Our student team enters this year's maze contest and needs its robot: a small, round, self-driving wheeled robot.
It must find its way to an infrared beacon, stop on a black floor disc and return.

1. One robot a year. Money is short, so keep it cheap.
2. It fits a 240 mm circle, stands under 350 mm and weighs under 1.6 kg. Corridors are 300 mm wide, and it must turn round in dead ends. Nothing outside may catch on walls.
3. The beacon pulses at 40 kHz, 300 mm above the floor, over the walls. Find its bearing within 10 degrees either way, across 170 degrees ahead, once a second, while driving. Whatever moves for this stays inside an upright cylinder 150 mm across.
4. It measures walls ahead from 60 to 600 mm off its skin, and detects the disc.
5. It drives at 0.6 m/s or more and takes 3-degree ramps. Reversing from full speed must not tip it over or put its body on the floor.
6. Start and stop buttons are reached from above. Stop, or a broken stop wire, cuts the drive power. A hurried 30 N press must not topple or break anything.
7. It runs on 12 V, for 45 minutes a charge. It charges in place from our sealed-lead charger (5.5 x 2.1 mm plug).
8. Separate "goal" and "finished" lamps are visible from behind. Our laptop connects by nine-way RS-232.
9. The team's name is readable in front, at least 120 mm wide.
10. Battery, tyres and beacon finder come off with hand tools. Use is indoors, on dry, dusty floors.
11. We have a university workshop (welding, lathes, mills, routers, printers, laser, sheet-metal tools, electronics bench) and the usual metal, plastics, hobby and electronics suppliers.

---

**Turning round in a 300 mm corridor**

A steered axle needs room to swing. Two driven wheels on a diameter turn a round robot within its own outline, so I put the axle through the centre and make the skin 210 mm across.

I plan on 1.4 kg, or 13.7 N. A 3-degree ramp asks for 13.7 x sin 3° = 0.72 N. Rolling drag, taken as 3 %, adds 0.41 N. On 76 mm wheels that is 1.13 x 0.038 / 2 = 0.021 N m each. A bought 12 V gearmotor with 30:1 reduction gives 0.029 N m running and 0.069 N m at the start. At 200 rpm the robot does 0.076 x π x 200 / 60 = 0.8 m/s.

The two motors lie end to end with 6.4 mm between their cans. Each wheel sits directly on its 4 mm shaft. It carries about 5 N, 12.5 mm beyond the gearbox bush: 62 N mm, or about 12 MPa where the flat weakens the shaft. An aluminium hub stops on the shaft's end by its blind bore, which leaves about 1.4 mm to the motor screws. The rim is printed and the tyre is a glued foam ring.

**A battery too tall to go underneath**

The charger fixes a sealed lead battery. At 12 V and 1.2 Ah it measures 97 x 48 x 50.5 mm and weighs 570 g. The deck's underside is 53 mm up, so hung below it would leave 2.5 mm over the floor, or 5 mm lying on its side, before any tray. It therefore stands on the deck, 53 mm behind the axle, and the driver and controller boards go in front.

The deck is 4 mm plywood, laser-cut, with wells for the wheels. A printed tray holds the battery sideways. A laminate strip on two M3 rods holds it down and carries the serial board. The strip is locked between nuts, so tightening doesn't bend it.

**Keeping it off its nose**

The battery puts the mass centre about 24 mm behind the axle and 82 mm up (estimates), so one ball caster 84 mm behind the axle is enough for level running. Under hard braking the caster lifts at 9.81 x 24 / 82 = 2.9 m/s². Reversed from full speed, the motors can pull with up to twice their starting force: 4 x 0.069 / 0.038 = 7.3 N, or 5.2 m/s². It will pitch.

A second caster 84 mm ahead is the obvious cure. At the foot of a ramp it climbs 84 x tan 3° = 4.4 mm, and lifts the wheels by half of that. Instead, each motor bracket gets a toe that reaches 50 mm ahead and stays 4 mm off the floor. It clears the ramp's foot by about 1.4 mm and lands after a pitch of just under 5 degrees. Standing on its toes, the robot tips further only at about 8 m/s². The skin would touch at 23 degrees.

**Walls nearer than the sensors can see**

Cheap infrared range sensors read from 100 to 800 mm. Facing outward near the edge, they would be blind for most of the first 100 mm outside. I turn the outer two 45 degrees inward, so that their beams cross at the front. The beam then runs 56 mm inside the body and the blind zone outside is 44 mm. The middle sensor is set back, which leaves 40 mm. All three look through a 20 mm slot in the skin, just under the deck.

A reflective sensor behind the motors looks for the disc. Its bracket is slotted, to set its gap to the floor at 4 mm.

**One receiver that looks around**

Fixed receivers, each covering 20 degrees, would need nine units and nine shades for 170 degrees. One 40 kHz remote-control receiver behind a swept tube needs a single hobby servo. The tube is 67 mm long with a 10 mm bore. From the middle of the receiver's lens the mouth spans atan(5 / 65.6) = 4.4 degrees each way; the lens is 4.8 mm wide, so its edges still catch some light out to about 6. It is painted black inside against reflections.

The tube's printed cap turns with the servo horn but mustn't rest on it, or the tube wouldn't lie in its saddle. With the tube's axis 9.2 mm over the underside of the horn's arms, the gap would be 0.1 mm, less than a print can be trusted to keep. At 9.6 mm it is 0.5 mm.

The servo covers 192 degrees in 192 / 285 = 0.7 s. If the whole 10 g head sat at the mouth, 50 mm out, reaching full speed in 0.05 s would take 0.01 x 0.05² x 100 = 0.0025 N m. The servo is rated at 0.09 N m; I choose it for price and range.

A turned aluminium mast lifts the tube's axis to 303 mm. A flat at its foot and a square at its top point the servo's zero straight ahead. The servo is glued in a stock channel, whose two studs pass through a second channel on the mast. Button plate and lamp bracket hang on the same studs, and each forks round the mast so that it can't swivel.

A 30 N press lands 26.8 mm off the mast's axis: 804 N mm. At the 8 mm neck, where the 4 mm thread reaches into it, that gives 804 / 47 = 17 MPa.

**A stop that fails safe**

Start pulls in a relay, which holds itself through the normally closed stop button. Stop, or a broken wire, drops it, and wheels and servo lose their supply. The bridges carry 1.2 A each against 0.5 A per stalled motor, or up to about 1 A for a moment when it is reversed at full speed. A 3 A fuse sits beside the battery's tab; all three motors stalled draw 1.6 A. The supply plug fits no other socket.

**Thirteen wires past a turning head**

The wires climb the outside of the mast under cable ties. Only the receiver's three must flex. They run through the lower channel to a rubber grip, then hang in a free loop to a tie on the tube cap's tail, so the sweep never pulls on the plug.

**Making just one**

Nothing here may need tooling. Flat laminate parts are laser-cut. The button plate and the brackets are cut from aluminium sheet, and the brackets are bent. Rim, tray and caster spacer are printed in PETG, each placed to need no support. The small saddle and cap are printed in black resin. Mast, foot and hubs are turned.

The skin is 0.5 mm white card, about 16 g. The same ring in aluminium would weigh 49 g. A full ring is 658 mm long and the sheet 650 mm, so the band stops short and a glued strip closes it. A second card, stapled on in front, stands 40 mm above the skin, has room for the name and shields the boards.

**Putting it together, taking it apart**

Tray, rods, mast and panel parts go on the deck first, then the sensors. Each drive is built aside and lifted into its well from below. Caster, boards, battery, strip and head follow. After the wiring come the skin and the name card, and the fuse goes in last.

The battery comes out after its two blade connectors, the serial board's plug and the strip's two top nuts. A drive drops out after its plug and two bolts. The servo lifts off its seat after two nuts, but stays on its lead, which is tied to the mast.

**Check against the brief**

- Quantity one: met, with no tooling. Cost: not costed; the parts must be priced before any are ordered.
- Size: met, 212 mm over the staples and 310 mm high. Mass: 1.4 kg by estimate; to be weighed.
- Turning: met, 212 mm in a 300 mm corridor. Smooth outside: not shown; card edges and staples stand out from the skin by about 1 mm. The 6 mm of card under the slot is soft and will crease in a hard knock, and a crease can catch. It must be backed with a stiffer strip, and the skin then tried along a maze wall.
- Beacon height: met, 303 mm. Sweep: met, 192 degrees in 0.7 s unloaded. Bearing: 4 to 6 degrees by geometry; to be tested with the servo's own error.
- Moving head: met, a 101 mm circle.
- Walls: met, 40 to 740 mm straight ahead and 44 to 744 mm along the slanted beams. Disc: to be tested on the contest floor.
- Speed: met on the level, 0.8 m/s against 0.6. If the motor's 200 rpm is its unloaded speed, drag takes 0.0078 / 0.069 = 11 % and leaves 0.7 m/s. Ramp: met for torque, 0.021 of 0.029 N m; the toes' 1.4 mm of clearance shrinks as the foam tyres sink, and is to be tested.
- Reversing: I estimate 6 to 14 degrees of pitch; to be tested. So that it seldom comes to that, the controller ramps the speed at 2 m/s², below the 2.9 m/s² at which the caster lifts. Through a reversal the ramp lasts 2 x 0.8 / 2 = 0.8 s. The robot itself takes longer: gaining speed at 2 m/s² asks for 1.4 x 2 + 0.41 = 3.2 N, and the running motors give 2 x 0.029 / 0.038 = 1.5 N.
- Buttons from above: partly missed. The sweeping tube passes about 53 mm over them, so a finger must come in from the front. Before release both must move behind the tube's sweep, clear of the receiver's loop and without hiding the lamps, to where a press lands between wheels and caster. My sums for a press, and the plate's shape and thickness, must then be worked out again. The model doesn't have this move yet.
- Stop circuit: met, but the robot coasts, since it has no brake.
- 30 N press, toppling: met for a press straight down; a slanting one is to be tested. The robot nods onto its toes, with the button 33 mm ahead of the axle and the toes 48 mm.
- 30 N press, strength: to be tested. In 1.6 mm phenolic laminate the button plate would see 30 x 21.5 / 7.4 = 87 MPa at its stud hole, close to what the laminate bears. It is 1.9 mm aluminium sheet instead, and sees 30 x 21.5 / 10.5 = 61 MPa, about a third of the sheet's yield strength. It is still the most heavily stressed piece I have worked out.
- Running time: about 0.7 A from 60 % of 1.2 Ah gives an hour; to be tested.
- Charging plug: met, by a 5.5 x 2.1 mm socket on the deck. Lamps: met, a green and a red LED 20 mm apart, facing back from the mast. RS-232: met, by the nine-way socket and a MAX232 level converter on the serial board, which, like the boards' other small parts, isn't drawn.
- Name: open; the card is 143 mm wide as seen from the front, enough for 120 mm, but it is still blank in the model. The lettering must be drawn at least 120 mm wide.
- Hand tools: met for the battery, and for the beacon finder if its three cable ties are cut and renewed. A tyre is glued to its rim, so the two are changed together, with the whole drive taken out.
- Dusty floors: to be tested; the caster's ball is open to dust.

One more point is open: the wheels have no encoders, so heading rests on the beacon and the walls. On the return the beacon lies mostly behind the sweep, which then leaves only the walls. That must be proved in a trial maze; if the robot gets lost, it needs motors with encoders.

design.py (build123d, millimetres) builds the pieces and their assembly, and ends with product, the parts list, where each made piece names the folder of its shop programs. Its other words: bodies: what moves as one, the first standing still; joins: how the copies of a body hold; joints: a tree, each at 0 in the pose drawn; rolls: how it runs on the floor; cables: drawn only; order: each copy with the way it comes from, and how far; show: about six seconds of the product at work; slack: loose by nature, but captive; along: threaded on before the wire is fixed; in_place: wound, tied or threaded where it sits; yearly: how many are made in a year; spec: the ratings, loads, sizes and flows of such a product; drives: what moves each axis; tools: tool points with their payload. Part 1 of 3:

FILE: design.py
"""Round maze-contest robot: two driven wheels, a ball caster, and a beacon tube that a servo sweeps on a mast."""
from math import cos, degrees, radians, sin

from build123d import *

# The front is -y and the robot's left is +x. Angles round the base count from the front toward the left.

# ---- Stock and clearance holes
CARD_T, LAMINATE_T, BOARD_T = 0.5, 1.6, 1.6
THIN_SHEET, THICK_SHEET = 1.52, 1.9  # aluminium gauges
THIN_BEND, THICK_BEND = 1.6, 2  # inside radii
M2_HOLE, M25_HOLE, M3_HOLE, M3_CLOSE = 2.2, 2.7, 3.4, 3.2
M2_SINK, M25_SINK, M3_SINK = 4.5, 5.6, 6.8  # ISO 10642 heads
BOARD_M3_HOLE, SMALL_BOARD_R = 3.2, 0.5
GLUE, GRIP = 0.1, 0.04  # a glue line; how tight plugs and receptacles sit

# ---- Wheels
WHEEL_D, WHEEL_W, WHEEL_X = 76, 20, 58  # WHEEL_X: the inner face
AXLE_Z = WHEEL_D / 2
RIM_D, RIM_WALL, RIM_WEB = 46, 2.5, 2.5
RIM_WINDOW_D, RIM_WINDOW_PCD, RIM_WINDOWS = 6, 31.5, 6
HUB_D, HUB_L, HUB_PILOT_D, HUB_PILOT_L, HUB_CHAMFER = 22, 9, 7.9, 3, 0.5
RIM_BORE, RIM_PCD, RIM_SCREWS, RIM_SCREW_START = 8.2, 15, 3, 60
SET_SCREW_AT = 4.5  # from the hub's inner face
HUB_DRILL, HUB_UNREAMED = 3.8, 0.5  # the end of its blind bore

# ---- Gearmotors: 25GA-370 pattern, two M3 holes 17 apart, 4 mm shaft with a flat
GEARBOX_D, GEARBOX_L, CAN_D, CAN_L = 25, 19, 24.4, 30.8
BUSH_D, BUSH_L, FACE_PITCH, FACE_DEPTH = 7, 2.5, 17, 4.5
SHAFT_D, SHAFT_PLAY, SHAFT_L, SHAFT_FLAT, SHAFT_CHAMFER = 4, 0.03, 13, 1.5, 0.6
MOTOR_X, MOTOR_TAG_Y, MOTOR_TAG_L = 53, 8, 1.5  # the tags are bent over
HUB_DEPTH = MOTOR_X + SHAFT_L - WHEEL_X
MOTOR_BRACKET_W, MOTOR_BRACKET_DROP, MOTOR_BRACKET_TOP, MOTOR_BRACKET_R = 52, 12, 8, 10  # below and above the axle
MOTOR_EAR_W, MOTOR_EAR_L, MOTOR_BOLT_IN, BUSH_HOLE = 12, 13, 8.5, 7.2
MOTOR_BOLT_Y = (MOTOR_BRACKET_W - MOTOR_EAR_W) / 2
TOE_AHEAD, TOE_GAP, TOE_W, TOE_ROOT = 50, 4, 12, (18, -4)  # ahead of the axle, and over the floor: it clears a ramp's foot, and lands in a nod

# ---- Band, card and deck
BAND_D, BAND_H, BAND_Z = 210, 62, 27
BAND_R = BAND_D / 2
SLOT_ARC, SLOT_H, SLOT_UP = 90, 20, 6
SEAM_GAP, SEAM_ARC = 14, 28  # degrees, at the back: the band comes from a 650 mm sheet
CARD_ARC, CARD_H, CARD_LAP = 85, 52, 12
CARD_Z = BAND_Z + BAND_H - CARD_LAP
STAPLE_W, STAPLE_WIRE, STAPLE_HOLE, STAPLE_GRIP = 12, 0.5, 0.8, 1.2  # the staples' holes are cut with the card
# staples: angle round the base, height, slant
LOW_STAPLES = [(side * 39, CARD_Z + CARD_LAP / 2, -side * 45) for side in (-1, 1)]
HIGH_STAPLES = [(side * 32, CARD_Z + CARD_H - 5, 0) for side in (-1, 1)]
TAPE_T, TAPE_FLAT, TAPE_UP, TAPE_ARC, TAPE_ANGLES = 0.3, 8, 4, 36, (-145, -30, 30, 145)
DECK_D, DECK_T = BAND_D - 2 * CARD_T - GLUE, 4
DECK_Z = BAND_Z + SLOT_UP + SLOT_H
DECK_TOP = DECK_Z + DECK_T
WELL_W, WELL_L, WELL_R = WHEEL_W + 4, WHEEL_D + 1, 2
FRONT_WAY, REAR_WAY, WAY_D = (29, -18.5), (32, 21), 12  # cable holes, which pass the leads' plugs
SWITCH_AT, SWITCH_HOLE, TOGGLE_TAG_X, TOGGLE_THROW = (-58, 68), 6.4, 4.7, 12
JACK_AT, JACK_HOLE, JACK_L = (58, 68), 8.2, 13
CLIP_X, CLIP_Y, CLIP_W, CLIP_T, CLIP_GAP = 20, 56, 12, 1.2, 2.6  # under the deck

# ---- Ball caster
CASTER_Y, CASTER_W, CASTER_PITCH, CASTER_H, CASTER_FLANGE, CASTER_BALL = 84, 30, 22, 25, 2, 16
SPACER_H, SPACER_BORE = DECK_Z - CASTER_H, 20

# ---- Range sensors: Sharp GP2D12 pattern, two 3.2 holes 37 apart
SENSOR_PITCH, SENSOR_DROP = 37, 8  # the lenses lie SENSOR_DROP under the deck
SENSOR_SIDE, SENSOR_TOE, SENSOR_MIDDLE_Y = (48, -56), 45, -31
SENSOR_PLATE_W, SENSOR_PLATE_UP, SENSOR_PLATE_DOWN = 48, 7, 11
SENSOR_BRACKET_W, SENSOR_BRACKET_DOWN, SENSOR_BRACKET_L = 46, 6, 15
SENSOR_BOLT_PITCH, SENSOR_BOLT_BACK = 18, 9
SENSOR_EAR_T, SENSOR_PLUG_AT, SENSOR_PLUG_H, SENSOR_WAY = 1.5, (0, -3.5, -7), 7, 2

# ---- Floor sensor
FLOOR_BOLT_X, FLOOR_BOLT_Y = 20, 22
FLOOR_FLANGE_W, FLOOR_FLANGE_FRONT, FLOOR_FLANGE_BACK, FLOOR_NOTCH = 50, 17, 29, 11
FLOOR_LEG_W, FLOOR_LEG_Y, FLOOR_LEG_END, FLOOR_SLOT = 14, 35, 10, 10  # FLOOR_LEG_Y: its back
FLOOR_GAP, FLOOR_SCREW_Z, FLOOR_SENSOR_W, FLOOR_SENSOR_H, FLOOR_SENSOR_T = 4, 20, 18, 23, 5.3

# ---- Battery, its clamp and the serial board
BATTERY_L, BATTERY_W, BATTERY_H, BATTERY_LID, BATTERY_Y = 97, 48, 50.5, 14, 53
TRAY_T, TRAY_IN, TRAY_PLAY, TRAY_EAR, TRAY_ACCESS = 1.6, 2, 0.3, 9, 7.5
LIP_T, LIP_H, FRONT_LIP, REAR_LIP, END_LIP, END_LIP_Y = 3.5, 6, 20, 80, 14, -15
BATTERY_TOP = DECK_TOP + TRAY_T + BATTERY_H
TAB_X, TAB_Y, TAB_H, TAB_TILT, FASTON_AT, FASTON_L = 46, 16, 2, 15, 2, 13  # 4.8 x 0.8 blade tabs
TAB_ROOT, TAB_POST = 3, (3, 6, 2)
STRIP_W, STRIP_L, ROD_PITCH, ROD_L, ROD_UP = 24, 92, 70, 75, 12
STRIP_NOTCH = 24  # round the mast: it passes the ties when the strip is lifted
STRIP_TOP = BATTERY_TOP + LAMINATE_T
FUSE_EYE_T, FUSE_BODY, FUSE_X, FUSE_LEADS = 2, (16, 16, 10), 17, (2, 6)  # FUSE_X: from the rear rod
PAD_W = 8
SERIAL_AT, SERIAL_W, SERIAL_L = (7.5, 56), 35, 54
SERIAL_Z = STRIP_TOP + LAMINATE_T
SERIAL_HOLES = [(x, y) for x in (-13.5, 0.5) for y in (-23, 23)]
SERIAL_SOCKETS = {"serial": (4, 2.5, -11.5, 90)}  # sockets: ways, x, y, turn
DSUB_AT, DSUB_PITCH, DSUB_ROW, DSUB_POSTS, DSUB_FACE = (-4.5, 0), 2.77, 2.84, 25, 10.5  # DE-9, DIN 41652

# ---- Driver and controller boards, behind the name card
STACK_Y, STACK_W, STACK_L, DRIVER_WING, BOARD_R = -50, 80, 50, 14, 2
STACK_HOLES = [(x, y) for x in (-36, 36) for y in (-21, 21)]
LOW_STANDOFF, HIGH_STANDOFF, STANDOFF_STUD = 12, 20, 6
DRIVER_Z = DECK_TOP + LOW_STANDOFF
CONTROLLER_Z = DRIVER_Z + BOARD_T + HIGH_STANDOFF
LINK_AT, LINK_WAYS, LINK_PITCH, LINK_SOCKET_H = (0, -21.5), 12, 2.54, 8.5
POWER_AT, POWER_TURN, VH_PITCH, VH_FLOOR, VH_TOP, VH_PIN, VH_HOLE = (48, 17), 90, 3.96, 3.2, 16.5, 1.14, 1.7  # JST VH: the supply's plug fits no other socket
DRIVER_SOCKETS = {"left motor": (2, 49, 5, 90), "right motor": (2, 49, -7, 90)}
CONTROLLER_SOCKETS = {
    "receiver": (3, -25, 20, 0), "buttons": (4, -12, 20, 0), "lamps": (3, 1, 20, 0), "serial": (4, 14, 20, 0), "servo": (3, 26.5, 20, 0),
    "right range": (3, -35, 10, 270), "middle range": (3, -35, -2, 90), "left range": (3, 35, 2.5, 90), "floor": (4, 35, -10, 270)}
XH_PITCH, XH_FLOOR, XH_TOP, XH_OFFSET, PIN, PIN_HOLE = 2.5, 1.5, 9.8, -0.5, 0.64, 1  # JST XH plugs

# ---- Mast and head
MAST_D, MAST_TOP, MAST_CHAMFER = 10, 239, 0.5
MAST_NECK_D, MAST_STEP_Z = 8, 157
MAST_COLLAR_L, MAST_COLLAR_CONE = 6, 2
MAST_PILOT_D, MAST_PILOT_L, MAST_SQUARE, MAST_PLAY = 8, 1.7, 6, 0.05
MAST_TAP, MAST_TAP_L, MAST_DRILL_L = 4, 12, 15
MAST_SEAT_L, MAST_FLAT, MAST_FLAT_L = 21, 4, 8  # MAST_FLAT: from the axis
MAST_FORK, FORK_PLAY = 2, 0.15  # the forks of button plate and lamp bracket end so far from the axis
MAST_L = MAST_TOP - DECK_TOP
FOOT_D, FOOT_H, FOOT_PCD, FOOT_TAP_L, FOOT_DRILL_L, FOOT_SET_Z = 26, 20, 18, 10, 12, 12
CHANNEL_L, CHANNEL_H, CHANNEL_WALL, LOWER_CHANNEL_W, UPPER_CHANNEL_W, HEAD_BOLT_Y = 42, 10, 2, 14, 24, 14
STUD_D, STUD_L = 3, 20
WIRE_GRIP_Y, WIRE_GRIP_T, WIRE_GRIP_X, WIRE_GRIP_SLIT = 17.5, 5, 2.6, (1, 5.5)
BUTTON_PLATE_W, BUTTON_PLATE_L, BUTTON_Y, BUTTON_X, BUTTON_HOLE = 62, 20, -16, 21.5, 8.2
STOP_BODY_L, START_BODY_L, BUTTON_TAG_X, BUTTON_TAG_L = 14, 13, 2.2, 6
LAMP_W, LAMP_H, LAMP_Y, LAMP_Z = 28, 33, 23, MAST_TOP - 12.5  # LAMP_Y: its front face; LAMP_Z: its middle
LAMP_SCREW_UP, LAMP_SCREW_PITCH, LAMP_BRACKET_W, LAMP_BRACKET_H = 1.5, 8, 16, 15
LAMP_BRACKET_L = LAMP_Y - MAST_FORK
LED_X, LED_UP, LED_PITCH, LED_HOLE = 10, -4, 2.54, 0.9
LAMP_SOCKETS = {"lamps": (3, 7, -12, 180)}
SERVO_W, SERVO_L, SERVO_H, SERVO_STEP, SERVO_BOSS = 19.8, 40.4, 33, 36.5, 39  # standard servo
SERVO_LUG_Z, SERVO_LUG_T, SERVO_LUG_L, SERVO_LUG_HOLES, SERVO_SEAMS, SERVO_LEAD_Z = 25, 2.8, 54, (10, 48), (3.5, 24), 4
SERVO_SCREW_IN, SERVO_SCREW_DEPTH, SERVO_SCREW_L = 2.5, 2.4, 25
SERVO_Z = MAST_TOP + CHANNEL_H + CHANNEL_WALL
PAN_Y, PAN_NOW, PAN_RANGE, SPLINE_D, SPLINE_H = 10, 6, 96, 5.8, 3
HORN_Z, HORN_T, HORN_W, HORN_L = SERVO_Z + SERVO_BOSS + SPLINE_H, 2.5, 7, 38  # HORN_Z: the underside of its arms
TUBE_D, TUBE_WALL, TUBE_L, TUBE_BACK, TUBE_UP = 11, 0.5, 67, 17, 9.6  # TUBE_UP: its axis over HORN_Z; it keeps the cap off the horn
SADDLE_W, SADDLE_H, SADDLE_FRONT, SADDLE_BACK = 10, 5.9, 24, 12
CAP_D, CAP_SLEEVE, CAP_END, CAP_PLAY, CAP_LEG_ROOM = 13.2, 4.5, 4.2, 0.2, 2
CAP_TAIL_W, CAP_TAIL_T, CAP_TAIL_L, WIRE_TIE_DOWN = 4, 1.9, 15.5, 13  # from the tube's axis
RECEIVER_W, RECEIVER_H, RECEIVER_T = 12, 14, 1
TSOP_BODY, TSOP_UP, RECEIVER_PITCH, RECEIVER_LEG_UP = (6, 7, 4), 0.5, 2.54, 5.3  # Vishay TSOP348, legs up; heights from its lens
ZH_PITCH, ZH_BODY, ZH_PLUG, ZH_OUT, ZH_UP = 1.5, (7.5, 6, 3.7), (5, 5, 2.6), 1, 1.8  # JST ZH, side entry
TIE_W, TIE_T, TUBE_TIE_Y = 2.5, 1, 10

# ---- Harness
FINE_WIRE_D, WIRE_D, MOTOR_WIRE_D, SUPPLY_WIRE_D, POWER_WIRE_D = 1.1, 1.3, 1.5, 1.8, 2.2
BUNDLE_OFF, BUNDLE_PITCH, BUNDLE_WIRES = 0.8, 1.4, 13  # the wires lie side by side round the mast
BUNDLE_LOW, BUNDLE_HIGH = -112, 78  # the middle wire's angle below and above the twist
BUNDLE_Z, TWIST_Z = (106, 213), (156, 186)  # where the wires leave the mast, and where they wind round it
WHITE_TIE_Z, BLACK_TIE_Z, UPPER_WHITE_TIE_Z, UPPER_BLACK_TIE_Z = (122, 153), 137, 210, 189

UP = (Align.CENTER, Align.CENTER, Align.MIN)
DOWN = (Align.CENTER, Align.CENTER, Align.MAX)
CORNER = (Align.MIN, Align.MIN)
FLIP = Rot(180, 0, 0)

# ---- Places
SIDES = [Rot(0, 0, 0), Rot(0, 0, 180)]  # left, right
MOTORS = [side * Pos(MOTOR_X, 0, AXLE_Z) * Rot(0, 90, 0) for side in SIDES]
WHEELS = [side * Pos(WHEEL_X, 0, AXLE_Z) * Rot(0, 90, 0) for side in SIDES]
SENSORS = [  # left, middle, right: the beams cross ahead
    Pos(SENSOR_SIDE[0], SENSOR_SIDE[1], DECK_Z - SENSOR_DROP) * Rot(0, 0, -SENSOR_TOE),
    Pos(0, SENSOR_MIDDLE_Y, DECK_Z - SENSOR_DROP),
    Pos(-SENSOR_SIDE[0], SENSOR_SIDE[1], DECK_Z - SENSOR_DROP) * Rot(0, 0, SENSOR_TOE)]
DRIVER = Pos(0, STACK_Y, DRIVER_Z)
CONTROLLER = Pos(0, STACK_Y, CONTROLLER_Z)
SERIAL = Pos(*SERIAL_AT, SERIAL_Z)
LAMPS = Pos(0, LAMP_Y + BOARD_T, LAMP_Z) * Rot(90, 0, 0)
HEAD = Pos(0, PAN_Y, HORN_Z) * Rot(0, 0, PAN_NOW)
TUBE = HEAD * Pos(0, TUBE_BACK, TUBE_UP) * Rot(90, 0, 0)  # z runs from the tube's back to its mouth
RECEIVER_BOARD = TUBE * Pos(0, 0, -CAP_END) * Rot(0, 180, 0)
RECEIVER_SOCKET = RECEIVER_BOARD * Pos(0, -RECEIVER_H / 2, RECEIVER_T)
WIRE_TIE = TUBE * Pos(0, -WIRE_TIE_DOWN, -CAP_END)
POWER_SOCKET = DRIVER * Pos(*POWER_AT, BOARD_T) * Rot(0, 0, POWER_TURN)
SWITCH = Pos(*SWITCH_AT, DECK_Z) * Rot(0, 0, 90)  # it throws fore and aft, along the battery's end
LEVER = SWITCH * Pos(0, 0, 7.25) * Rot(0, TOGGLE_THROW, 0)
FUSE_HOLDER = Pos(0, BATTERY_Y + ROD_PITCH / 2, BATTERY_TOP)
TABS = [Pos(TAB_X, BATTERY_Y + side * TAB_Y, BATTERY_TOP) for side in (1, -1)]  # plus, minus
BLADE = Pos(0, 0, TAB_H) * Rot(0, TAB_TILT, 0)
BLADES = [tab * BLADE for tab in TABS]
BUTTONS = [Pos(side * BUTTON_X, BUTTON_Y, MAST_TOP) for side in (-1, 1)]  # stop, start


def plan(place):
    return place.position.X, place.position.Y


def row(count, pitch):
    return [(k - (count - 1) / 2) * pitch for k in range(count)]


MOTOR_BOLTS = [(sx * (MOTOR_X - MOTOR_BOLT_IN), sy * MOTOR_BOLT_Y) for sx in (1, -1) for sy in (1, -1)]
SENSOR_BOLTS = [plan(place * Pos(x, LAMINATE_T + SENSOR_BOLT_BACK)) for place in SENSORS for x in row(2, SENSOR_BOLT_PITCH)]
FLOOR_BOLTS = [(x, FLOOR_BOLT_Y) for x in (-FLOOR_BOLT_X, FLOOR_BOLT_X)]
CASTER_BOLTS = [(x, CASTER_Y + y) for x in row(2, CASTER_PITCH) for y in row(2, CASTER_PITCH)]
RODS = [(0, BATTERY_Y + y) for y in row(2, ROD_PITCH)]
FOOT_SCREWS = [plan(place) for place in PolarLocations(FOOT_PCD / 2, 4, 45)]
HEAD_STUDS = [(0, y) for y in row(2, 2 * HEAD_BOLT_Y)]
LAMP_SCREWS = [(x, LAMP_SCREW_UP) for x in row(2, LAMP_SCREW_PITCH)]
SERVO_SCREWS = [(x, y) for x in row(2, SERVO_W - 2 * SERVO_SCREW_IN) for y in row(2, SERVO_L - 2 * SERVO_SCREW_IN)]
POWER_PINS = [plan(Pos(*POWER_AT) * Rot(0, 0, POWER_TURN) * Pos(x, 0)) for x in row(2, VH_PITCH)]
STANDOFFS = [(x, STACK_Y + y) for x, y in STACK_HOLES]
SERIAL_BOLTS = [(SERIAL_AT[0] + x, SERIAL_AT[1] + y) for x, y in SERIAL_HOLES]
LINK_PINS = [(LINK_AT[0] + x, LINK_AT[1]) for x in row(LINK_WAYS, LINK_PITCH)]
DSUB_PINS = [(0, y) for y in row(5, DSUB_PITCH)] + [(-DSUB_ROW, y) for y in row(4, DSUB_PITCH)]
SOCKETS = {(board, name): (ways, place * Pos(x, y, BOARD_T) * Rot(0, 0, turn))
           for board, place, sockets in (("Driver board", DRIVER, DRIVER_SOCKETS), ("Controller board", CONTROLLER, CONTROLLER_SOCKETS),
                                         ("Serial board", SERIAL, SERIAL_SOCKETS), ("Lamp board", LAMPS, LAMP_SOCKETS))
           for name, (ways, x, y, turn) in sockets.items()}


def radial(angle):
    """The upright plane through the mast at that angle round the base; its x runs outward."""
    return Plane.XZ.rotated((0, 0, angle - 90))


def staple_place(angle, z, slant):
    """On the outside of the outer card; z points outward."""
    return Rot(0, 0, angle) * Pos(0, -BAND_R - CARD_T, z) * Rot(90, 0, 0) * Rot(0, 0, slant)


def staple_holes(staples, bottom):
    return [Pos(0, 0, -bottom) * staple_place(*staple) * Pos(x, 0) for staple in staples for x in row(2, STAPLE_W)]


def socket_pins(sockets):
    return [plan(Pos(x, y) * Rot(0, 0, turn) * Pos(along, 0)) for ways, x, y, turn in sockets.values() for along in row(ways, XH_PITCH)]


def angle_section(plane, corner, across, down, thickness, radius):
    """A bent angle from its outer corner: one leg runs across (either way), the other down."""
    u, v = corner
    inner = u + thickness * (1 if across > 0 else -1)
    with BuildSketch(plane) as section:
        with BuildLine():
            FilletPolyline((u + across, v), (u, v), (u, v - down), radius=radius + thickness)
            Line((u, v - down), (inner, v - down))
            FilletPolyline((inner, v - down), (inner, v - thickness), (u + across, v - thickness), radius=radius)
            Line((u + across, v - thickness), (u + across, v))
        make_face()
    return section.sketch


# ======== Base ========
def make_deck():
    with BuildPart() as deck:
        with BuildSketch():
            Circle(DECK_D / 2)
            with GridLocations(2 * WHEEL_X + WHEEL_W, 0, 2, 1):
                RectangleRounded(WELL_W, WELL_L, WELL_R, mode=Mode.SUBTRACT)
            for size, places in ((M3_HOLE, MOTOR_BOLTS + SENSOR_BOLTS + FLOOR_BOLTS + RODS + STANDOFFS), (M3_CLOSE, FOOT_SCREWS),
                                 (WAY_D, [FRONT_WAY, (-FRONT_WAY[0], FRONT_WAY[1]), REAR_WAY]),
                                 (SWITCH_HOLE, [SWITCH_AT]), (JACK_HOLE, [JACK_AT])):
                with Locations(*places):
                    Circle(size / 2, mode=Mode.SUBTRACT)
        extrude(amount=DECK_T)
        with Locations(*[(x, y, DECK_T) for x, y in CASTER_BOLTS]):  # flush, since the battery lies over two of them
            CounterSinkHole(M3_HOLE / 2, M3_SINK / 2, counter_sink_angle=90)
    return deck.part


def make_band():
    with BuildPart() as band:
        with BuildSketch(radial(-180 + SEAM_GAP / 2)):
            with Locations((BAND_R - CARD_T, 0)):
                Rectangle(CARD_T, BAND_H, align=CORNER)
        revolve(revolution_arc=360 - SEAM_GAP)
        with BuildSketch(radial(-SLOT_ARC / 2)):  # the range sensors look through this slot
            with Locations((BAND_R - 2 * CARD_T, SLOT_UP)):
                Rectangle(3 * CARD_T, SLOT_H, align=CORNER)
        revolve(revolution_arc=SLOT_ARC, mode=Mode.SUBTRACT)
        with Locations(*staple_holes(LOW_STAPLES, BAND_Z)):
            Hole(STAPLE_HOLE / 2, 4 * CARD_T)
    return band.part


def curved_card(inside, middle, arc, height, staples, bottom):
    with BuildPart() as card:
        with BuildSketch(radial(middle - arc / 2)):
            with Locations((inside, 0)):
                Rectangle(CARD_T, height, align=CORNER)
        revolve(revolution_arc=arc)
        for hole in staple_holes(staples, bottom):
            with Locations(hole):
                Hole(STAPLE_HOLE / 2, 4 * CARD_T)
    return card.part


def make_seam_strip():
    """It is glued over the band's two ends, and closes the ring."""
    return curved_card(BAND_R, 180, SEAM_ARC, BAND_H, [], BAND_Z)


def make_name_card():
    return curved_card(BAND_R, 0, CARD_ARC, CARD_H, LOW_STAPLES + HIGH_STAPLES, CARD_Z)


def make_card_backing():
    return curved_card(BAND_R - CARD_T, 0, CARD_ARC, CARD_H - CARD_LAP, HIGH_STAPLES, CARD_Z + CARD_LAP)


def motor_toe():
    """The leg that reaches down ahead of the wheel. Origin: the axle; x runs forward."""
    root, tip = Vector(TOE_ROOT), Vector(TOE_AHEAD, TOE_GAP + TOE_W / 2 - AXLE_Z)
    with BuildSketch() as toe:
        SlotCenterPoint((root + tip) / 2, tip, TOE_W)
    return toe.sketch


def make_left_motor_bracket():
    """Origin: the middle of the gearbox face. Two ears reach in under the deck, one each side of the motor.
    The toe runs clear of the floor, and takes the weight when the robot reverses hard or a button is pressed."""
    height = DECK_Z - AXLE_Z
    with BuildPart() as bracket:
        extrude(angle_section(Plane.XZ, (THICK_SHEET, height), -MOTOR_EAR_L - THICK_SHEET, height + MOTOR_BRACKET_DROP, THICK_SHEET, THICK_BEND),
                amount=MOTOR_BRACKET_W / 2, both=True)
        fillet(bracket.edges().filter_by(Axis.X).group_by(Axis.Z)[0].sort_by(Axis.Y)[-1], MOTOR_BRACKET_R)
        extrude(Plane((0, 0, 0), x_dir=(0, -1, 0), z_dir=(-1, 0, 0)) * motor_toe(), amount=THICK_SHEET, dir=(1, 0, 0))
        with Locations((0, 0, MOTOR_BRACKET_TOP)):
            Box(3 * MOTOR_EAR_L, MOTOR_BRACKET_W - 2 * MOTOR_EAR_W, height, align=UP, mode=Mode.SUBTRACT)
        with Locations(Plane.YZ):
            Hole(BUSH_HOLE / 2)
            with GridLocations(FACE_PITCH, 0, 2, 1):
                Hole(M3_HOLE / 2)
        with Locations((-MOTOR_BOLT_IN, 0, height)):
            with GridLocations(0, 2 * MOTOR_BOLT_Y, 1, 2):
                Hole(M3_HOLE / 2, THICK_SHEET)
    return bracket.part


def make_right_motor_bracket():
    with BuildPart() as bracket:
        mirror(make_left_motor_bracket(), about=Plane.XZ)
    return bracket.part


def make_hub():
    """The shaft's end stops on the floor of the bore, which keeps the hub off the motor's screws."""
    with BuildPart() as hub:
        Cylinder(HUB_D / 2, HUB_L, align=UP)
        Cylinder(HUB_PILOT_D / 2, HUB_L + HUB_PILOT_L, align=UP)
        Cylinder(SHAFT_D / 2, HUB_DEPTH - HUB_UNREAMED, align=UP, mode=Mode.SUBTRACT)
        levels = hub.edges().filter_by(GeomType.CIRCLE).group_by(Axis.Z)
        chamfer([*levels[0], levels[-2].sort_by(SortBy.RADIUS)[-1], *levels[-1]], HUB_CHAMFER)
        Cylinder(HUB_DRILL / 2, HUB_DEPTH, align=UP, mode=Mode.SUBTRACT)
        with PolarLocations(RIM_PCD / 2, RIM_SCREWS, RIM_SCREW_START):  # M3
            Hole(1.5)
        with Locations(Plane.YZ * Pos(0, SET_SCREW_AT)):  # M3, onto the shaft's flat
            Cylinder(1.5, HUB_D, align=UP, mode=Mode.SUBTRACT)
    return hub.part


def make_rim():
    """Origin: the middle of the wheel's inner face."""
    with BuildPart() as rim:
        with BuildSketch(Plane.XZ):
            Polygon((RIM_BORE / 2, HUB_L), (HUB_D / 2, HUB_L), (HUB_D / 2, WHEEL_W - RIM_WEB), (RIM_D / 2 - RIM_WALL, WHEEL_W - RIM_WEB),
                    (RIM_D / 2 - RIM_WALL, 0), (RIM_D / 2, 0), (RIM_D / 2, WHEEL_W), (RIM_BORE / 2, WHEEL_W), align=None)
        revolve()
        sizes = rim.edges().filter_by(GeomType.CIRCLE).group_by(SortBy.RADIUS)
        chamfer([*sizes[0], *sizes[-1]], HUB_CHAMFER)
        with PolarLocations(RIM_PCD / 2, RIM_SCREWS, RIM_SCREW_START):
            Hole(M3_HOLE / 2)
        with PolarLocations(RIM_WINDOW_PCD / 2, RIM_WINDOWS, 180 / RIM_WINDOWS):
            Hole(RIM_WINDOW_D / 2)
    return rim.part


def make_tyre():
    with BuildPart() as tyre:
        with BuildSketch():
            Circle(WHEEL_D / 2)
            Circle((RIM_D + GLUE) / 2, mode=Mode.SUBTRACT)
        extrude(amount=WHEEL_W)
    return tyre.part


def make_caster_spacer():
    with BuildPart() as spacer:
        with BuildSketch():
            RectangleRounded(CASTER_W, CASTER_W, (CASTER_W - CASTER_PITCH) / 2)
            Circle(SPACER_BORE / 2, mode=Mode.SUBTRACT)  # room for the rear rod's lock nut
            with GridLocations(CASTER_PITCH, CASTER_PITCH, 2, 2):
                Circle(M3_HOLE / 2, mode=Mode.SUBTRACT)
        extrude(amount=SPACER_H)
    return spacer.part


def make_sensor_plate():
    """It keeps the sensor's solder side off the bracket. Origin: between the screws."""
    with BuildPart() as plate:
        with BuildSketch():
            with Locations((0, (SENSOR_PLATE_UP - SENSOR_PLATE_DOWN) / 2)):
                Rectangle(SENSOR_PLATE_W, SENSOR_PLATE_UP + SENSOR_PLATE_DOWN)
            with GridLocations(SENSOR_PITCH, 0, 2, 1):
                Circle(M3_HOLE / 2, mode=Mode.SUBTRACT)
        extrude(amount=LAMINATE_T)
    return plate.part


def make_sensor_bracket():
    """Origin: on its front, between the sensor's screws."""
    with BuildPart() as bracket:
        extrude(angle_section(Plane.YZ, (0, SENSOR_DROP), SENSOR_BRACKET_L, SENSOR_DROP + SENSOR_BRACKET_DOWN, THIN_SHEET, THIN_BEND),
                amount=SENSOR_BRACKET_W / 2, both=True)
        fillet([*bracket.edges().filter_by(Axis.Y).group_by(Axis.Z)[0], *bracket.edges().filter_by(Axis.Z).group_by(Axis.Y)[-1]], BOARD_R)
        with Locations(Plane.XZ):
            with GridLocations(SENSOR_PITCH, 0, 2, 1):
                Hole(M3_HOLE / 2)
        with Locations((0, SENSOR_BOLT_BACK, SENSOR_DROP)):
            with GridLocations(SENSOR_BOLT_PITCH, 0, 2, 1):
                Hole(M3_HOLE / 2)
    return bracket.part


def make_floor_bracket():
    """Origin: the middle of the deck's underside. The slot sets the sensor's gap to the floor."""
    with BuildPart() as bracket:
        with BuildSketch():
            with Locations((0, (FLOOR_FLANGE_FRONT + FLOOR_FLANGE_BACK) / 2)):
                RectangleRounded(FLOOR_FLANGE_W, FLOOR_FLANGE_BACK - FLOOR_FLANGE_FRONT, BOARD_R)
            with Locations((0, FLOOR_FLANGE_FRONT)):  # clears the front rod's nut
                Circle(FLOOR_NOTCH / 2, mode=Mode.SUBTRACT)
            with Locations(*FLOOR_BOLTS):
                Circle(M3_HOLE / 2, mode=Mode.SUBTRACT)
        extrude(amount=-THIN_SHEET)
        extrude(angle_section(Plane.YZ, (FLOOR_LEG_Y, 0), FLOOR_FLANGE_BACK - FLOOR_LEG_Y, DECK_Z - FLOOR_LEG_END, THIN_SHEET, THIN_BEND),
                amount=FLOOR_LEG_W / 2, both=True)
        fillet(bracket.edges().filter_by(Axis.Y).group_by(Axis.Z)[0], BOARD_R)
        with BuildSketch(Plane.XZ):
            with Locations((0, FLOOR_SCREW_Z - DECK_Z)):
                SlotOverall(FLOOR_SLOT, M3_HOLE, rotation=90)
        extrude(amount=-FLOOR_LEG_Y, mode=Mode.SUBTRACT)
    return bracket.part


def make_battery_tray():
    """Its four lips take the battery's knocks; its ears lie under the rods' nuts."""
    end, side = BATTERY_L / 2 + TRAY_PLAY + LIP_T / 2, BATTERY_W / 2 + TRAY_PLAY + LIP_T / 2
    with BuildPart() as tray:
        with BuildSketch():
            RectangleRounded(BATTERY_L - 2 * TRAY_IN, BATTERY_W - 2 * TRAY_IN, TRAY_IN)
            SlotCenterToCenter(ROD_PITCH, TRAY_EAR, rotation=90)
            Rectangle(FRONT_LIP, side, align=(Align.CENTER, Align.MAX))
            Rectangle(REAR_LIP, side, align=(Align.CENTER, Align.MIN))
            with Locations((0, END_LIP_Y)):
                Rectangle(2 * end, END_LIP)
            with GridLocations(0, ROD_PITCH, 1, 2):
                Circle(M3_HOLE / 2, mode=Mode.SUBTRACT)
            with Locations(*[(x, y - BATTERY_Y) for x, y in CASTER_BOLTS if y < CASTER_Y]):  # the caster's front bolts pass through
                Circle(TRAY_ACCESS / 2, mode=Mode.SUBTRACT)
        extrude(amount=TRAY_T)
        with BuildSketch():
            for y, length in ((-side, FRONT_LIP), (side, REAR_LIP)):
                with Locations((0, y)):
                    Rectangle(length, LIP_T)
            with Locations((-end, END_LIP_Y), (end, END_LIP_Y)):
                Rectangle(LIP_T, END_LIP)
        extrude(amount=LIP_H)
        tops = tray.edges().group_by(Axis.Z)[-1]
        chamfer([edge for edge in tops if edge.length > LIP_T + 1], 1)
    return tray.part


def make_clamp_strip():
    """It keeps the battery in its tray and carries the serial board, whose screws are flush underneath.
    Each end is locked between two nuts, the lower one set to the battery's top, so that tightening doesn't bend it."""
    with BuildPart() as strip:
        with BuildSketch():
            Rectangle(STRIP_W, STRIP_L)
            with Locations((0, -BATTERY_Y)):
                Circle(STRIP_NOTCH / 2, mode=Mode.SUBTRACT)
            with GridLocations(0, ROD_PITCH, 1, 2):
                Circle(M3_HOLE / 2, mode=Mode.SUBTRACT)
        extrude(amount=LAMINATE_T)
        with Locations(*[Pos(x, y - BATTERY_Y) * FLIP for x, y in SERIAL_BOLTS]):
            CounterSinkHole(M2_HOLE / 2, M2_SINK / 2, counter_sink_angle=90)
    return strip.part


def make_board_pad():
    with BuildPart() as pad:
        with BuildSketch():
            Rectangle(PAD_W, PAD_W)
            Circle(M2_HOLE / 2, mode=Mode.SUBTRACT)
        extrude(amount=LAMINATE_T)
    return pad.part


# ======== Circuit boards, bare ========
def bare_board(width, length, thickness, holes, shift=0, corner=BOARD_R):
    with BuildPart() as board:
        with BuildSketch():
            with Locations((shift, 0)):
                RectangleRounded(width, length, corner)
            for size, places in holes:
                with Locations(*places):
                    Circle(size / 2, mode=Mode.SUBTRACT)
        extrude(amount=thickness)
    return board.part


def make_driver_board():
    holes = [(BOARD_M3_HOLE, STACK_HOLES), (PIN_HOLE, socket_pins(DRIVER_SOCKETS) + LINK_PINS), (VH_HOLE, POWER_PINS)]
    return bare_board(STACK_W + DRIVER_WING, STACK_L, BOARD_T, holes, DRIVER_WING / 2)


def make_controller_board():
    return bare_board(STACK_W, STACK_L, BOARD_T, [(BOARD_M3_HOLE, STACK_HOLES), (PIN_HOLE, socket_pins(CONTROLLER_SOCKETS) + LINK_PINS)])


def make_serial_board():
    dsub = [(DSUB_AT[0] + x, DSUB_AT[1] + y) for x, y in DSUB_PINS]
    posts = [(DSUB_AT[0] - DSUB_ROW / 2, DSUB_AT[1] + y) for y in row(2, DSUB_POSTS)]
    holes = [(M2_HOLE, SERIAL_HOLES), (PIN_HOLE, socket_pins(SERIAL_SOCKETS) + dsub), (BOARD_M3_HOLE, posts)]
    return bare_board(SERIAL_W, SERIAL_L, BOARD_T, holes, corner=SMALL_BOARD_R)


def make_lamp_board():
    legs = [(x + along, LED_UP) for x in (-LED_X, LED_X) for along in row(2, LED_PITCH)]
    holes = [(M25_HOLE, LAMP_SCREWS), (PIN_HOLE, socket_pins(LAMP_SOCKETS)), (LED_HOLE, legs)]
    return bare_board(LAMP_W, LAMP_H, BOARD_T, holes, corner=SMALL_BOARD_R)


def make_receiver_board():
    legs = [(x, RECEIVER_LEG_UP) for x in row(3, RECEIVER_PITCH)]
    return bare_board(RECEIVER_W, RECEIVER_H, RECEIVER_T, [(LED_HOLE, legs)], corner=SMALL_BOARD_R)


# ======== Mast and head ========
def make_mast_foot():
    """Screwed to the deck from below. Its set screw bears on the mast's flat, and turns the head straight ahead."""
    with BuildPart() as foot:
        Cylinder(FOOT_D / 2, FOOT_H, align=UP)
        Hole(MAST_D / 2)
        chamfer(foot.edges().filter_by(GeomType.CIRCLE), MAST_CHAMFER)
        with Locations(*FOOT_SCREWS):  # M3
            Cylinder(1.5, FOOT_TAP_L, align=UP, mode=Mode.SUBTRACT)
            Cylinder(1.25, FOOT_DRILL_L, align=UP, mode=Mode.SUBTRACT)
        with Locations(Plane.YZ * Pos(0, FOOT_SET_Z)):  # M4
            Cylinder(2, FOOT_D, align=DOWN, mode=Mode.SUBTRACT)
    return foot.part


def make_mast():
    """A seat with a flat at the foot; in line with that flat, a square with an M4 hole at the top."""
    bar, seat, neck, pilot, tap = MAST_D / 2, (MAST_D - MAST_PLAY) / 2, MAST_NECK_D / 2, MAST_PILOT_D / 2, MAST_TAP / 2
    step, collar, end, c = MAST_STEP_Z - DECK_TOP, MAST_L - MAST_COLLAR_L, MAST_L + MAST_PILOT_L, MAST_CHAMFER
    with BuildPart() as mast:
        with BuildSketch(Plane.XZ):
            Polygon((0, 0), (seat - c, 0), (seat, c), (seat, MAST_SEAT_L), (bar, MAST_SEAT_L), (bar, step), (neck, step),
                    (neck, collar - MAST_COLLAR_CONE), (bar, collar), (bar, MAST_L), (pilot, MAST_L), (pilot, end - c), (pilot - c, end),
                    (tap, end), (tap, end - MAST_TAP_L), (0.825 * tap, end - MAST_TAP_L), (0.825 * tap, end - MAST_DRILL_L),
                    (0, end - MAST_DRILL_L - tap / 2), align=None)
        revolve()
        with BuildSketch(Plane.XY.offset(MAST_L)):
            Circle(MAST_D)
            Rectangle(MAST_SQUARE - MAST_PLAY, MAST_SQUARE - MAST_PLAY, mode=Mode.SUBTRACT)
        extrude(amount=MAST_PILOT_L, mode=Mode.SUBTRACT)
        with Locations((-MAST_FLAT, 0, FOOT_SET_Z)):
            Box(MAST_D, MAST_D, MAST_FLAT_L, align=(Align.MAX, Align.CENTER, Align.CENTER), mode=Mode.SUBTRACT)
    return mast.part


def channel_section(width):
    with BuildSketch(Plane.XZ) as section:
        Rectangle(width, CHANNEL_H, align=(Align.CENTER, Align.MIN))
        with Locations((0, CHANNEL_WALL)):
            Rectangle(width - 2 * CHANNEL_WALL, CHANNEL_H, align=(Align.CENTER, Align.MIN), mode=Mode.SUBTRACT)
    return section.sketch


def make_lower_channel():
    """It sits on the mast's square. The receiver's lead is laid into it before the upper channel closes it."""
    with BuildPart() as channel:
        extrude(channel_section(LOWER_CHANNEL_W), amount=CHANNEL_L / 2, both=True)
        Box(MAST_SQUARE, MAST_SQUARE, CHANNEL_WALL, align=UP, mode=Mode.SUBTRACT)
        with Locations(*HEAD_STUDS):
            Hole(M3_CLOSE / 2)
    return channel.part


def make_upper_channel():
    """The servo is glued between its flanges, over two flush studs. With their nuts off, it lifts away and bares the mast screw."""
    with BuildPart() as channel:
        extrude(channel_section(UPPER_CHANNEL_W), amount=CHANNEL_L / 2, both=True)
        with Locations(*HEAD_STUDS):
            Hole(STUD_D / 2)
    return channel.part


def make_wire_grip():
    """A rubber block in the lower channel's rear mouth; its slit pinches the receiver's wires."""
    height = CHANNEL_H - CHANNEL_WALL
    with BuildPart() as grip:
        with BuildSketch():
            Rectangle(LOWER_CHANNEL_W - 2 * CHANNEL_WALL, height, align=(Align.CENTER, Align.MIN))
            with Locations((WIRE_GRIP_X, height)):
                Rectangle(*WIRE_GRIP_SLIT, align=(Align.CENTER, Align.MAX), mode=Mode.SUBTRACT)
        extrude(amount=WIRE_GRIP_T)
    return grip.part


def make_button_plate():
    """It hangs on the front stud; a fork round the mast keeps it from swivelling."""
    with BuildPart() as plate:
        with BuildSketch():
            Rectangle(BUTTON_PLATE_W, BUTTON_PLATE_L)
            Rectangle(LOWER_CHANNEL_W, -BUTTON_Y - MAST_FORK, align=(Align.CENTER, Align.MIN))
            with Locations((0, -BUTTON_Y)):
                Circle(MAST_D / 2 + FORK_PLAY, mode=Mode.SUBTRACT)
            with GridLocations(2 * BUTTON_X, 0, 2, 1):
                Circle(BUTTON_HOLE / 2, mode=Mode.SUBTRACT)
            with Locations((0, -HEAD_BOLT_Y - BUTTON_Y)):
                Circle(M3_HOLE / 2, mode=Mode.SUBTRACT)
        extrude(amount=THICK_SHEET)
    return plate.part


def make_lamp_bracket():
    """Origin: the top of the mast. It hangs on the rear stud; a fork round the mast keeps it from swivelling."""
    with BuildPart() as bracket:
        extrude(angle_section(Plane.YZ, (LAMP_Y, 0), -LAMP_BRACKET_L, LAMP_BRACKET_H, THICK_SHEET, THICK_BEND), amount=LAMP_BRACKET_W / 2, both=True)
        fillet(bracket.edges().filter_by(Axis.Y).group_by(Axis.Z)[0], BOARD_R)
        Hole(MAST_D / 2 + FORK_PLAY)
        with Locations((0, HEAD_BOLT_Y, 0)):
            Hole(M3_HOLE / 2)
        with Locations(*[Pos(x, LAMP_Y, LAMP_Z + up - MAST_TOP) * Rot(90, 0, 0) for x, up in LAMP_SCREWS]):
            Hole(M25_HOLE / 2, 2 * THICK_SHEET)
    return bracket.part


def make_saddle():
    """It straddles the horn's arms and seats the tube. Origin: on the pan axis, level with the arms' underside."""
    with BuildPart() as saddle:
        with BuildSketch():
            with Locations((0, (SADDLE_BACK - SADDLE_FRONT) / 2)):
                Rectangle(SADDLE_W, SADDLE_FRONT + SADDLE_BACK)
        extrude(amount=SADDLE_H)
        fillet(saddle.edges().filter_by(Axis.Z).group_by(Axis.Y)[0], HORN_W / 2)
        with BuildSketch():
            SlotOverall(HORN_L + 2 * GLUE, HORN_W + 2 * GLUE, rotation=90)
        extrude(amount=HORN_T, mode=Mode.SUBTRACT)
        with Locations(Plane.XZ * Pos(0, TUBE_UP)):
            Hole(TUBE_D / 2, TUBE_L)
        Hole(M25_SINK / 2)  # over the horn screw
    return saddle.part


def make_tube():
    with BuildPart() as tube:
        with BuildSketch():
            Circle(TUBE_D / 2)
            Circle(TUBE_D / 2 - TUBE_WALL, mode=Mode.SUBTRACT)
        extrude(amount=TUBE_L)
    return tube.part


def make_tube_cap():
    """Origin: the tube's back end. The receiver lies in its pocket behind the tube, and the board shuts that. The lead is tied to its tail."""
    wide, high = (size + 2 * CAP_PLAY for size in TSOP_BODY[:2])
    back = Plane.XY.offset(-CAP_END)
    with BuildPart() as cap:
        with BuildSketch(back):
            RectangleRounded(RECEIVER_W, CAP_D - 2 * GLUE, BOARD_R)
        extrude(amount=CAP_END)
        with Locations((0, 0, -1)):
            Cylinder(CAP_D / 2, CAP_SLEEVE + 1, align=UP)
        Cylinder(TUBE_D / 2 + GLUE, CAP_SLEEVE, align=UP, mode=Mode.SUBTRACT)
        chamfer(cap.edges().filter_by(GeomType.CIRCLE).group_by(Axis.Z)[-1].sort_by(SortBy.RADIUS)[0], 0.3)
        with BuildSketch(back):
            Rectangle(CAP_TAIL_W, CAP_TAIL_L, align=(Align.CENTER, Align.MAX))
            with Locations((0, -CAP_TAIL_L)):  # the tie can't slip off
                Rectangle(CAP_TAIL_W + 2 * TIE_T, TIE_T, align=(Align.CENTER, Align.MIN))
        extrude(amount=CAP_TAIL_T)
        with Locations((0, TSOP_UP, -CAP_END)):
            Box(wide, high, CAP_END, align=UP, mode=Mode.SUBTRACT)
            Box(wide, RECEIVER_LEG_UP - TSOP_UP + 2 * CAP_PLAY, CAP_LEG_ROOM, align=(Align.CENTER, Align.MIN, Align.MIN), mode=Mode.SUBTRACT)
    return cap.part


# ======== Bought units ========
def make_gearmotor():
    back = -GEARBOX_L - CAN_L
    with BuildPart() as motor:
        Cylinder(GEARBOX_D / 2, GEARBOX_L, align=DOWN)
        Cylinder(CAN_D / 2, -back, align=DOWN)
        chamfer(motor.edges().filter_by(GeomType.CIRCLE).sort_by(Axis.Z)[0], 1)
        Cylinder(BUSH_D / 2, BUSH_L, align=UP)
        with Locations((0, 0, back)):
            Cylinder(3, 1.5, align=DOWN)
            with GridLocations(0, 2 * MOTOR_TAG_Y, 1, 2):
                Box(2.5, 0.5, MOTOR_TAG_L, align=DOWN)
        Hole(SHAFT_D / 2 + 0.01, 8)
        with GridLocations(0, FACE_PITCH, 1, 2):
            Hole(1.5, FACE_DEPTH)
    return motor.part


def make_motor_shaft():
    with BuildPart() as shaft:
        with Locations((0, 0, SHAFT_L)):
            Cylinder((SHAFT_D - SHAFT_PLAY) / 2, SHAFT_L + 7.9, align=DOWN)
        chamfer(shaft.edges().sort_by(Axis.Z)[-1], SHAFT_CHAMFER)
        with Locations((SHAFT_FLAT + 1, 0, BUSH_L + 1)):
            Box(2, SHAFT_D, SHAFT_L, align=UP, mode=Mode.SUBTRACT)
    return shaft.part


def make_caster():
    with BuildPart() as caster:
        with BuildSketch(Plane.XY.offset(CASTER_H)):
            RectangleRounded(CASTER_W, CASTER_W, (CASTER_W - CASTER_PITCH) / 2)
            with GridLocations(CASTER_PITCH, CASTER_PITCH, 2, 2):
                Circle(M3_HOLE / 2, mode=Mode.SUBTRACT)
        extrude(amount=-CASTER_FLANGE)
        with Locations((0, 0, CASTER_H)):
            Cylinder(CASTER_BALL / 2 + 2, CASTER_H - CASTER_BALL / 4, align=DOWN)
        chamfer(caster.edges().sort_by(Axis.Z)[0], 1.5)
        with Locations((0, 0, CASTER_BALL / 2)):
            Sphere(CASTER_BALL / 2 + 0.05, mode=Mode.SUBTRACT)
    return caster.part


def make_caster_ball():
    with BuildPart() as ball:
        Sphere(CASTER_BALL / 2)
    return ball.part


def make_range_sensor():
    """Its back lies on y = 0, and it looks along -y."""
    with BuildPart() as sensor:
        with BuildSketch(Plane.XZ):
            SlotCenterToCenter(SENSOR_PITCH, 7.5)
            with GridLocations(SENSOR_PITCH, 0, 2, 1):
                Circle(BOARD_M3_HOLE / 2, mode=Mode.SUBTRACT)
        extrude(amount=SENSOR_EAR_T)
        with BuildSketch(Plane.XZ):
            Rectangle(29.5, 13)
            Rectangle(10, 9.5, align=(Align.CENTER, Align.MAX))
        extrude(amount=6.5)
        with BuildSketch(Plane.XZ):
            Rectangle(29.5, 8.4)
        extrude(amount=11.5)
        with BuildSketch(Plane.XZ.offset(11.5)):  # emitter and detector lenses
            with Locations((-10, 0)):
                Circle(3.6)
            with Locations((6, 0)):
                SlotOverall(16, 7.2)
        extrude(amount=2)
        with Locations(SENSOR_PLUG_AT):
            Box(7.8 - GRIP, 4.4 - GRIP, SENSOR_PLUG_H, align=DOWN, mode=Mode.SUBTRACT)
    return sensor.part


def make_sensor_plug():
    with BuildPart() as plug:
        Box(7.8, 4.4, SENSOR_PLUG_H, align=DOWN)
        with Locations((0, 0, -SENSOR_PLUG_H)):
            Box(9, 4.4, 1, align=UP)
    return plug.part


def make_floor_sensor():
    """Origin: the middle of its tip, on its front."""
    half = FLOOR_SENSOR_W / 2
    with BuildPart() as sensor:
        with BuildSketch(Plane.XZ):
            Polygon((-4, 0), (4, 0), (half, 10), (half, FLOOR_SENSOR_H), (-half, FLOOR_SENSOR_H), (-half, 10), align=None)
            with Locations((0, FLOOR_SCREW_Z - FLOOR_GAP)):  # its mounting slot
                Circle(BOARD_M3_HOLE / 2, mode=Mode.SUBTRACT)
        extrude(amount=-FLOOR_SENSOR_T)
        with Locations((0, FLOOR_SENSOR_T / 2, 0)):
            with GridLocations(3.2, 0, 2, 1):
                Hole(1.2, 0.8)
    return sensor.part


def make_battery():
    with BuildPart() as battery:
        with BuildSketch():
            RectangleRounded(BATTERY_L, BATTERY_W, 1.5)
        extrude(amount=BATTERY_H)
        fillet(battery.edges().group_by(Axis.Z)[-1], 0.8)
        with BuildSketch(Plane.XY.offset(BATTERY_H - BATTERY_LID)):  # the lid's seam
            Rectangle(BATTERY_L + 1, BATTERY_W + 1)
            RectangleRounded(BATTERY_L - 0.8, BATTERY_W - 0.8, 1.1, mode=Mode.SUBTRACT)
        extrude(amount=0.5, mode=Mode.SUBTRACT)
        with BuildSketch(Plane.XY.offset(BATTERY_H)):  # the seam of the vent cover
            with Locations((-5, 0)):
                RectangleRounded(73, 38, 2)
                RectangleRounded(72, 37, 1.5, mode=Mode.SUBTRACT)
        extrude(amount=-0.4, mode=Mode.SUBTRACT)
        with Locations((TAB_X, 0, BATTERY_H)):  # the tabs are potted in the lid
            with GridLocations(0, 2 * TAB_Y, 1, 2):
                Box(0.8, 4.8, TAB_ROOT, align=DOWN, mode=Mode.SUBTRACT)
                with Locations((0, 0, -TAB_ROOT)):
                    Box(*TAB_POST, align=DOWN, mode=Mode.SUBTRACT)
    return battery.part


def make_battery_tab():
    with BuildPart() as tab:
        Box(0.8, 4.8, TAB_H + 0.3, align=UP)
        Box(0.8, 4.8, TAB_ROOT, align=DOWN)
        with Locations((0, 0, -TAB_ROOT)):
            Box(*TAB_POST, align=DOWN)
        with Locations(BLADE):
            Box(FASTON_AT + 6.5, 4.8, 0.8, align=(Align.MAX, Align.CENTER, Align.CENTER))
    return tab.part


def make_faston():
    """Origin: its mouth, on the tab's middle plane."""
    with BuildPart() as faston:
        with BuildSketch(Plane.YZ):
            RectangleRounded(5.8, 2.4, 1)
            Rectangle(4.8, 0.8 - GRIP, mode=Mode.SUBTRACT)
        extrude(amount=-7)
        with Locations(Plane.YZ.offset(-7)):
            Box(4, 2, 1.5, align=DOWN)
            Cylinder(1.6, FASTON_L - 7, align=DOWN)
    return faston.part


def make_toggle_switch():
    """Origin: the underside of the deck."""
    with BuildPart() as switch:
        Box(13, 8, 10, align=DOWN)
        Cylinder(3, 9, align=UP)  # M6 x 0.75
        with Locations((0, 0, 9)):
            Hole(1.9, 2)
        with Locations((0, 0, -10)):
            with GridLocations(TOGGLE_TAG_X, 0, 3, 1):
                Box(0.8, 2, 4, align=DOWN)
    return switch.part


def make_toggle_lever():
    with BuildPart() as lever:
        Cone(1.1, 1.4, 14, align=UP)
        fillet(lever.edges().sort_by(Axis.Z)[-1], 1)
    return lever.part

def make_fuse_holder():
    """Origin: the top of its eye, which lies on the rear rod under the strip. Its leads leave upward, and its mouth faces +x."""
    length, _, height = FUSE_BODY
    with BuildPart() as holder:
        with BuildSketch():
            Circle(4.5)
            Rectangle(FUSE_X, 9, align=(Align.MIN, Align.CENTER))
        extrude(amount=-FUSE_EYE_T)
        Hole(M3_HOLE / 2)
        with Locations((FUSE_X, 0, 0)):
            Box(*FUSE_BODY, align=DOWN)
        with Locations(Plane.YZ * Pos(0, -height / 2, FUSE_X + length / 2)):
            with GridLocations(8.1, 0, 2, 1):
                Box(2.8, 0.8 - GRIP, 8, align=DOWN, mode=Mode.SUBTRACT)
    return holder.part


def make_fuse():
    """Mini blade fuse, ISO 8820-3."""
    with BuildPart() as fuse:
        Box(10.9, 3.8, 8.8, align=UP)
        with GridLocations(8.1, 0, 2, 1):
            Box(2.8, 0.8, 7.5, align=DOWN)
    return fuse.part


def make_wire_clip():
    """Its pad sticks to the underside of the deck; the wires run along x over its tongue."""
    with BuildPart() as clip:
        Box(CLIP_W, CLIP_W, CLIP_T, align=DOWN)
        with BuildSketch(Plane.YZ):
            RectangleRounded(CLIP_W, 2 * CLIP_T + CLIP_GAP, CLIP_T, align=(Align.CENTER, Align.MAX))
            with Locations((0, -CLIP_T)):
                Rectangle(CLIP_W - 2 * CLIP_T, CLIP_GAP, align=(Align.CENTER, Align.MAX), mode=Mode.SUBTRACT)
                Rectangle(CLIP_W, CLIP_T, align=(Align.MIN, Align.MAX), mode=Mode.SUBTRACT)
        extrude(amount=CLIP_W / 4, both=True)
    return clip.part


def make_charge_socket():
    with BuildPart() as jack:
        Cylinder(5, 2, align=UP)
        Cylinder(4, 8, align=DOWN)  # M8 x 1
        Cylinder(3.25, JACK_L, align=DOWN)
        Hole(2.85, 8)
        with Locations((0, 0, -8)):
            Cylinder(1.05, 8, align=UP)
    return jack.part


def make_socket(ways):
    """Origin: between its pins, on the board."""
    length = (ways + 1) * XH_PITCH - 0.1
    with BuildPart() as socket:
        with Locations((0, XH_OFFSET, 0)):
            Box(length, 5.7, 7, align=UP)
        with Locations((0, XH_OFFSET, XH_FLOOR)):
            Box(length - 1.6, 4.1, 7, align=UP, mode=Mode.SUBTRACT)
            with Locations(*[(x, 2.5) for x in row(2, (ways - 1) * XH_PITCH)]):  # keyways
                Box(1, 1, 7, align=UP, mode=Mode.SUBTRACT)
        with GridLocations(XH_PITCH, 0, ways, 1):
            Box(PIN, PIN, 6, align=UP)
            Box(PIN, PIN, 2.4, align=DOWN)
    return socket.part


def make_plug(ways):
    length = (ways + 1) * XH_PITCH - 1.7
    with BuildPart() as plug:
        with Locations((0, XH_OFFSET, XH_TOP)):
            Box(length, 4.1, XH_TOP - XH_FLOOR, align=DOWN)
            Box(length + 1.6, 4.1, 1, align=DOWN)
            with Locations(*[(x, 2.3, -3) for x in row(2, (ways - 1) * XH_PITCH)]):  # keys
                Box(0.8, 0.7, 4, align=DOWN)
        with GridLocations(XH_PITCH, 0, ways, 1):
            Box(PIN - GRIP, PIN - GRIP, 6.5, align=UP, mode=Mode.SUBTRACT)
    return plug.part


def make_power_socket():
    """Origin: between its pins, on the board."""
    with BuildPart() as socket:
        with Locations((0, -1.4, 0)):
            Box(7.86, 6.8, VH_FLOOR, align=UP)
        with Locations((0, 2.5, 0)):  # the wall that keys the plug
            Box(5.5, 1.4, 9.4, align=UP)
        with GridLocations(VH_PITCH, 0, 2, 1):
            Box(VH_PIN, VH_PIN, 10.9, align=UP)
            Box(VH_PIN, VH_PIN, 3.7, align=DOWN)
    return socket.part


def make_power_plug():
    with BuildPart() as plug:
        with Locations((0, -1.55, VH_TOP)):
            Box(7.86, 6.5, VH_TOP - VH_FLOOR, align=DOWN)
        with BuildSketch(Plane.YZ):  # its latch; the barb is left off
            Polygon((1.7, 10), (3.3, 10), (3.3, 6), (4.5, 6), (4.5, 15), (3.3, 15), (3.3, 11.5), (1.7, 11.5), align=None)
        extrude(amount=2, both=True)
        with GridLocations(VH_PITCH, 0, 2, 1):
            Box(VH_PIN - GRIP, VH_PIN - GRIP, 11.5, align=UP, mode=Mode.SUBTRACT)
    return plug.part


def make_receiver_socket():
    """Origin: on the board, under the middle of its mouth, which faces -y."""
    wide, long, high = ZH_PLUG
    with BuildPart() as socket:
        Box(*ZH_BODY, align=(Align.CENTER, Align.MIN, Align.MIN))
        with Locations((0, 0, ZH_UP)):
            Box(wide - GRIP, long - ZH_OUT, high - GRIP, align=(Align.CENTER, Align.MIN, Align.CENTER), mode=Mode.SUBTRACT)
    return socket.part


def make_receiver_plug():
    with BuildPart() as plug:
        with Locations((0, -ZH_OUT, ZH_UP)):
            Box(*ZH_PLUG, align=(Align.CENTER, Align.MIN, Align.CENTER))
            Box(ZH_PLUG[0] + 1, 0.6, ZH_PLUG[2], align=(Align.CENTER, Align.MIN, Align.CENTER))
    return plug.part


def make_link_socket():
    with BuildPart() as socket:
        Box(LINK_WAYS * LINK_PITCH, LINK_PITCH, LINK_SOCKET_H, align=UP)
        with GridLocations(LINK_PITCH, 0, LINK_WAYS, 1):
            Box(PIN, PIN, 3, align=DOWN)
            with Locations((0, 0, LINK_SOCKET_H)):
                Box(PIN, PIN, 6, align=DOWN, mode=Mode.SUBTRACT)
    return socket.part


def make_link_header():
    with BuildPart() as header:
        Box(LINK_WAYS * LINK_PITCH, LINK_PITCH, LINK_PITCH, align=DOWN)
        with GridLocations(LINK_PITCH, 0, LINK_WAYS, 1):
            Box(PIN, PIN, 3, align=UP)
            Box(PIN, PIN, HIGH_STANDOFF - LINK_SOCKET_H + 5, align=DOWN)
    return header.part


def make_dsub_body():
    """Origin: the middle of its rear row of pins, on the board. It faces -x."""
    face = Plane.YZ.offset(-DSUB_FACE + 0.5) * Pos(0, 6.25)
    with BuildPart() as body:
        with Locations(face):
            Box(30.8, 12.5, 2, align=UP)
            Box(17, 12.5, 11.5, align=UP)
        with Locations((-DSUB_FACE + 6.25, 0, 0)):
            Box(11.5, 30.8, 3, align=UP)
        with BuildSketch(Plane.YZ.offset(-DSUB_FACE + 0.5)) as insert:
            with Locations((0, 6.25)):
                Trapezoid(16.2, 7, 80, rotation=180)
            fillet(insert.vertices(), 2)
            with Locations(*[(y, 6.25 + DSUB_ROW / 2 + x) for x, y in DSUB_PINS]):
                Circle(0.6, mode=Mode.SUBTRACT)
        extrude(amount=-6.5)
        with Locations(*DSUB_PINS):
            Cylinder(0.3, 2.4, align=DOWN)
    return body.part
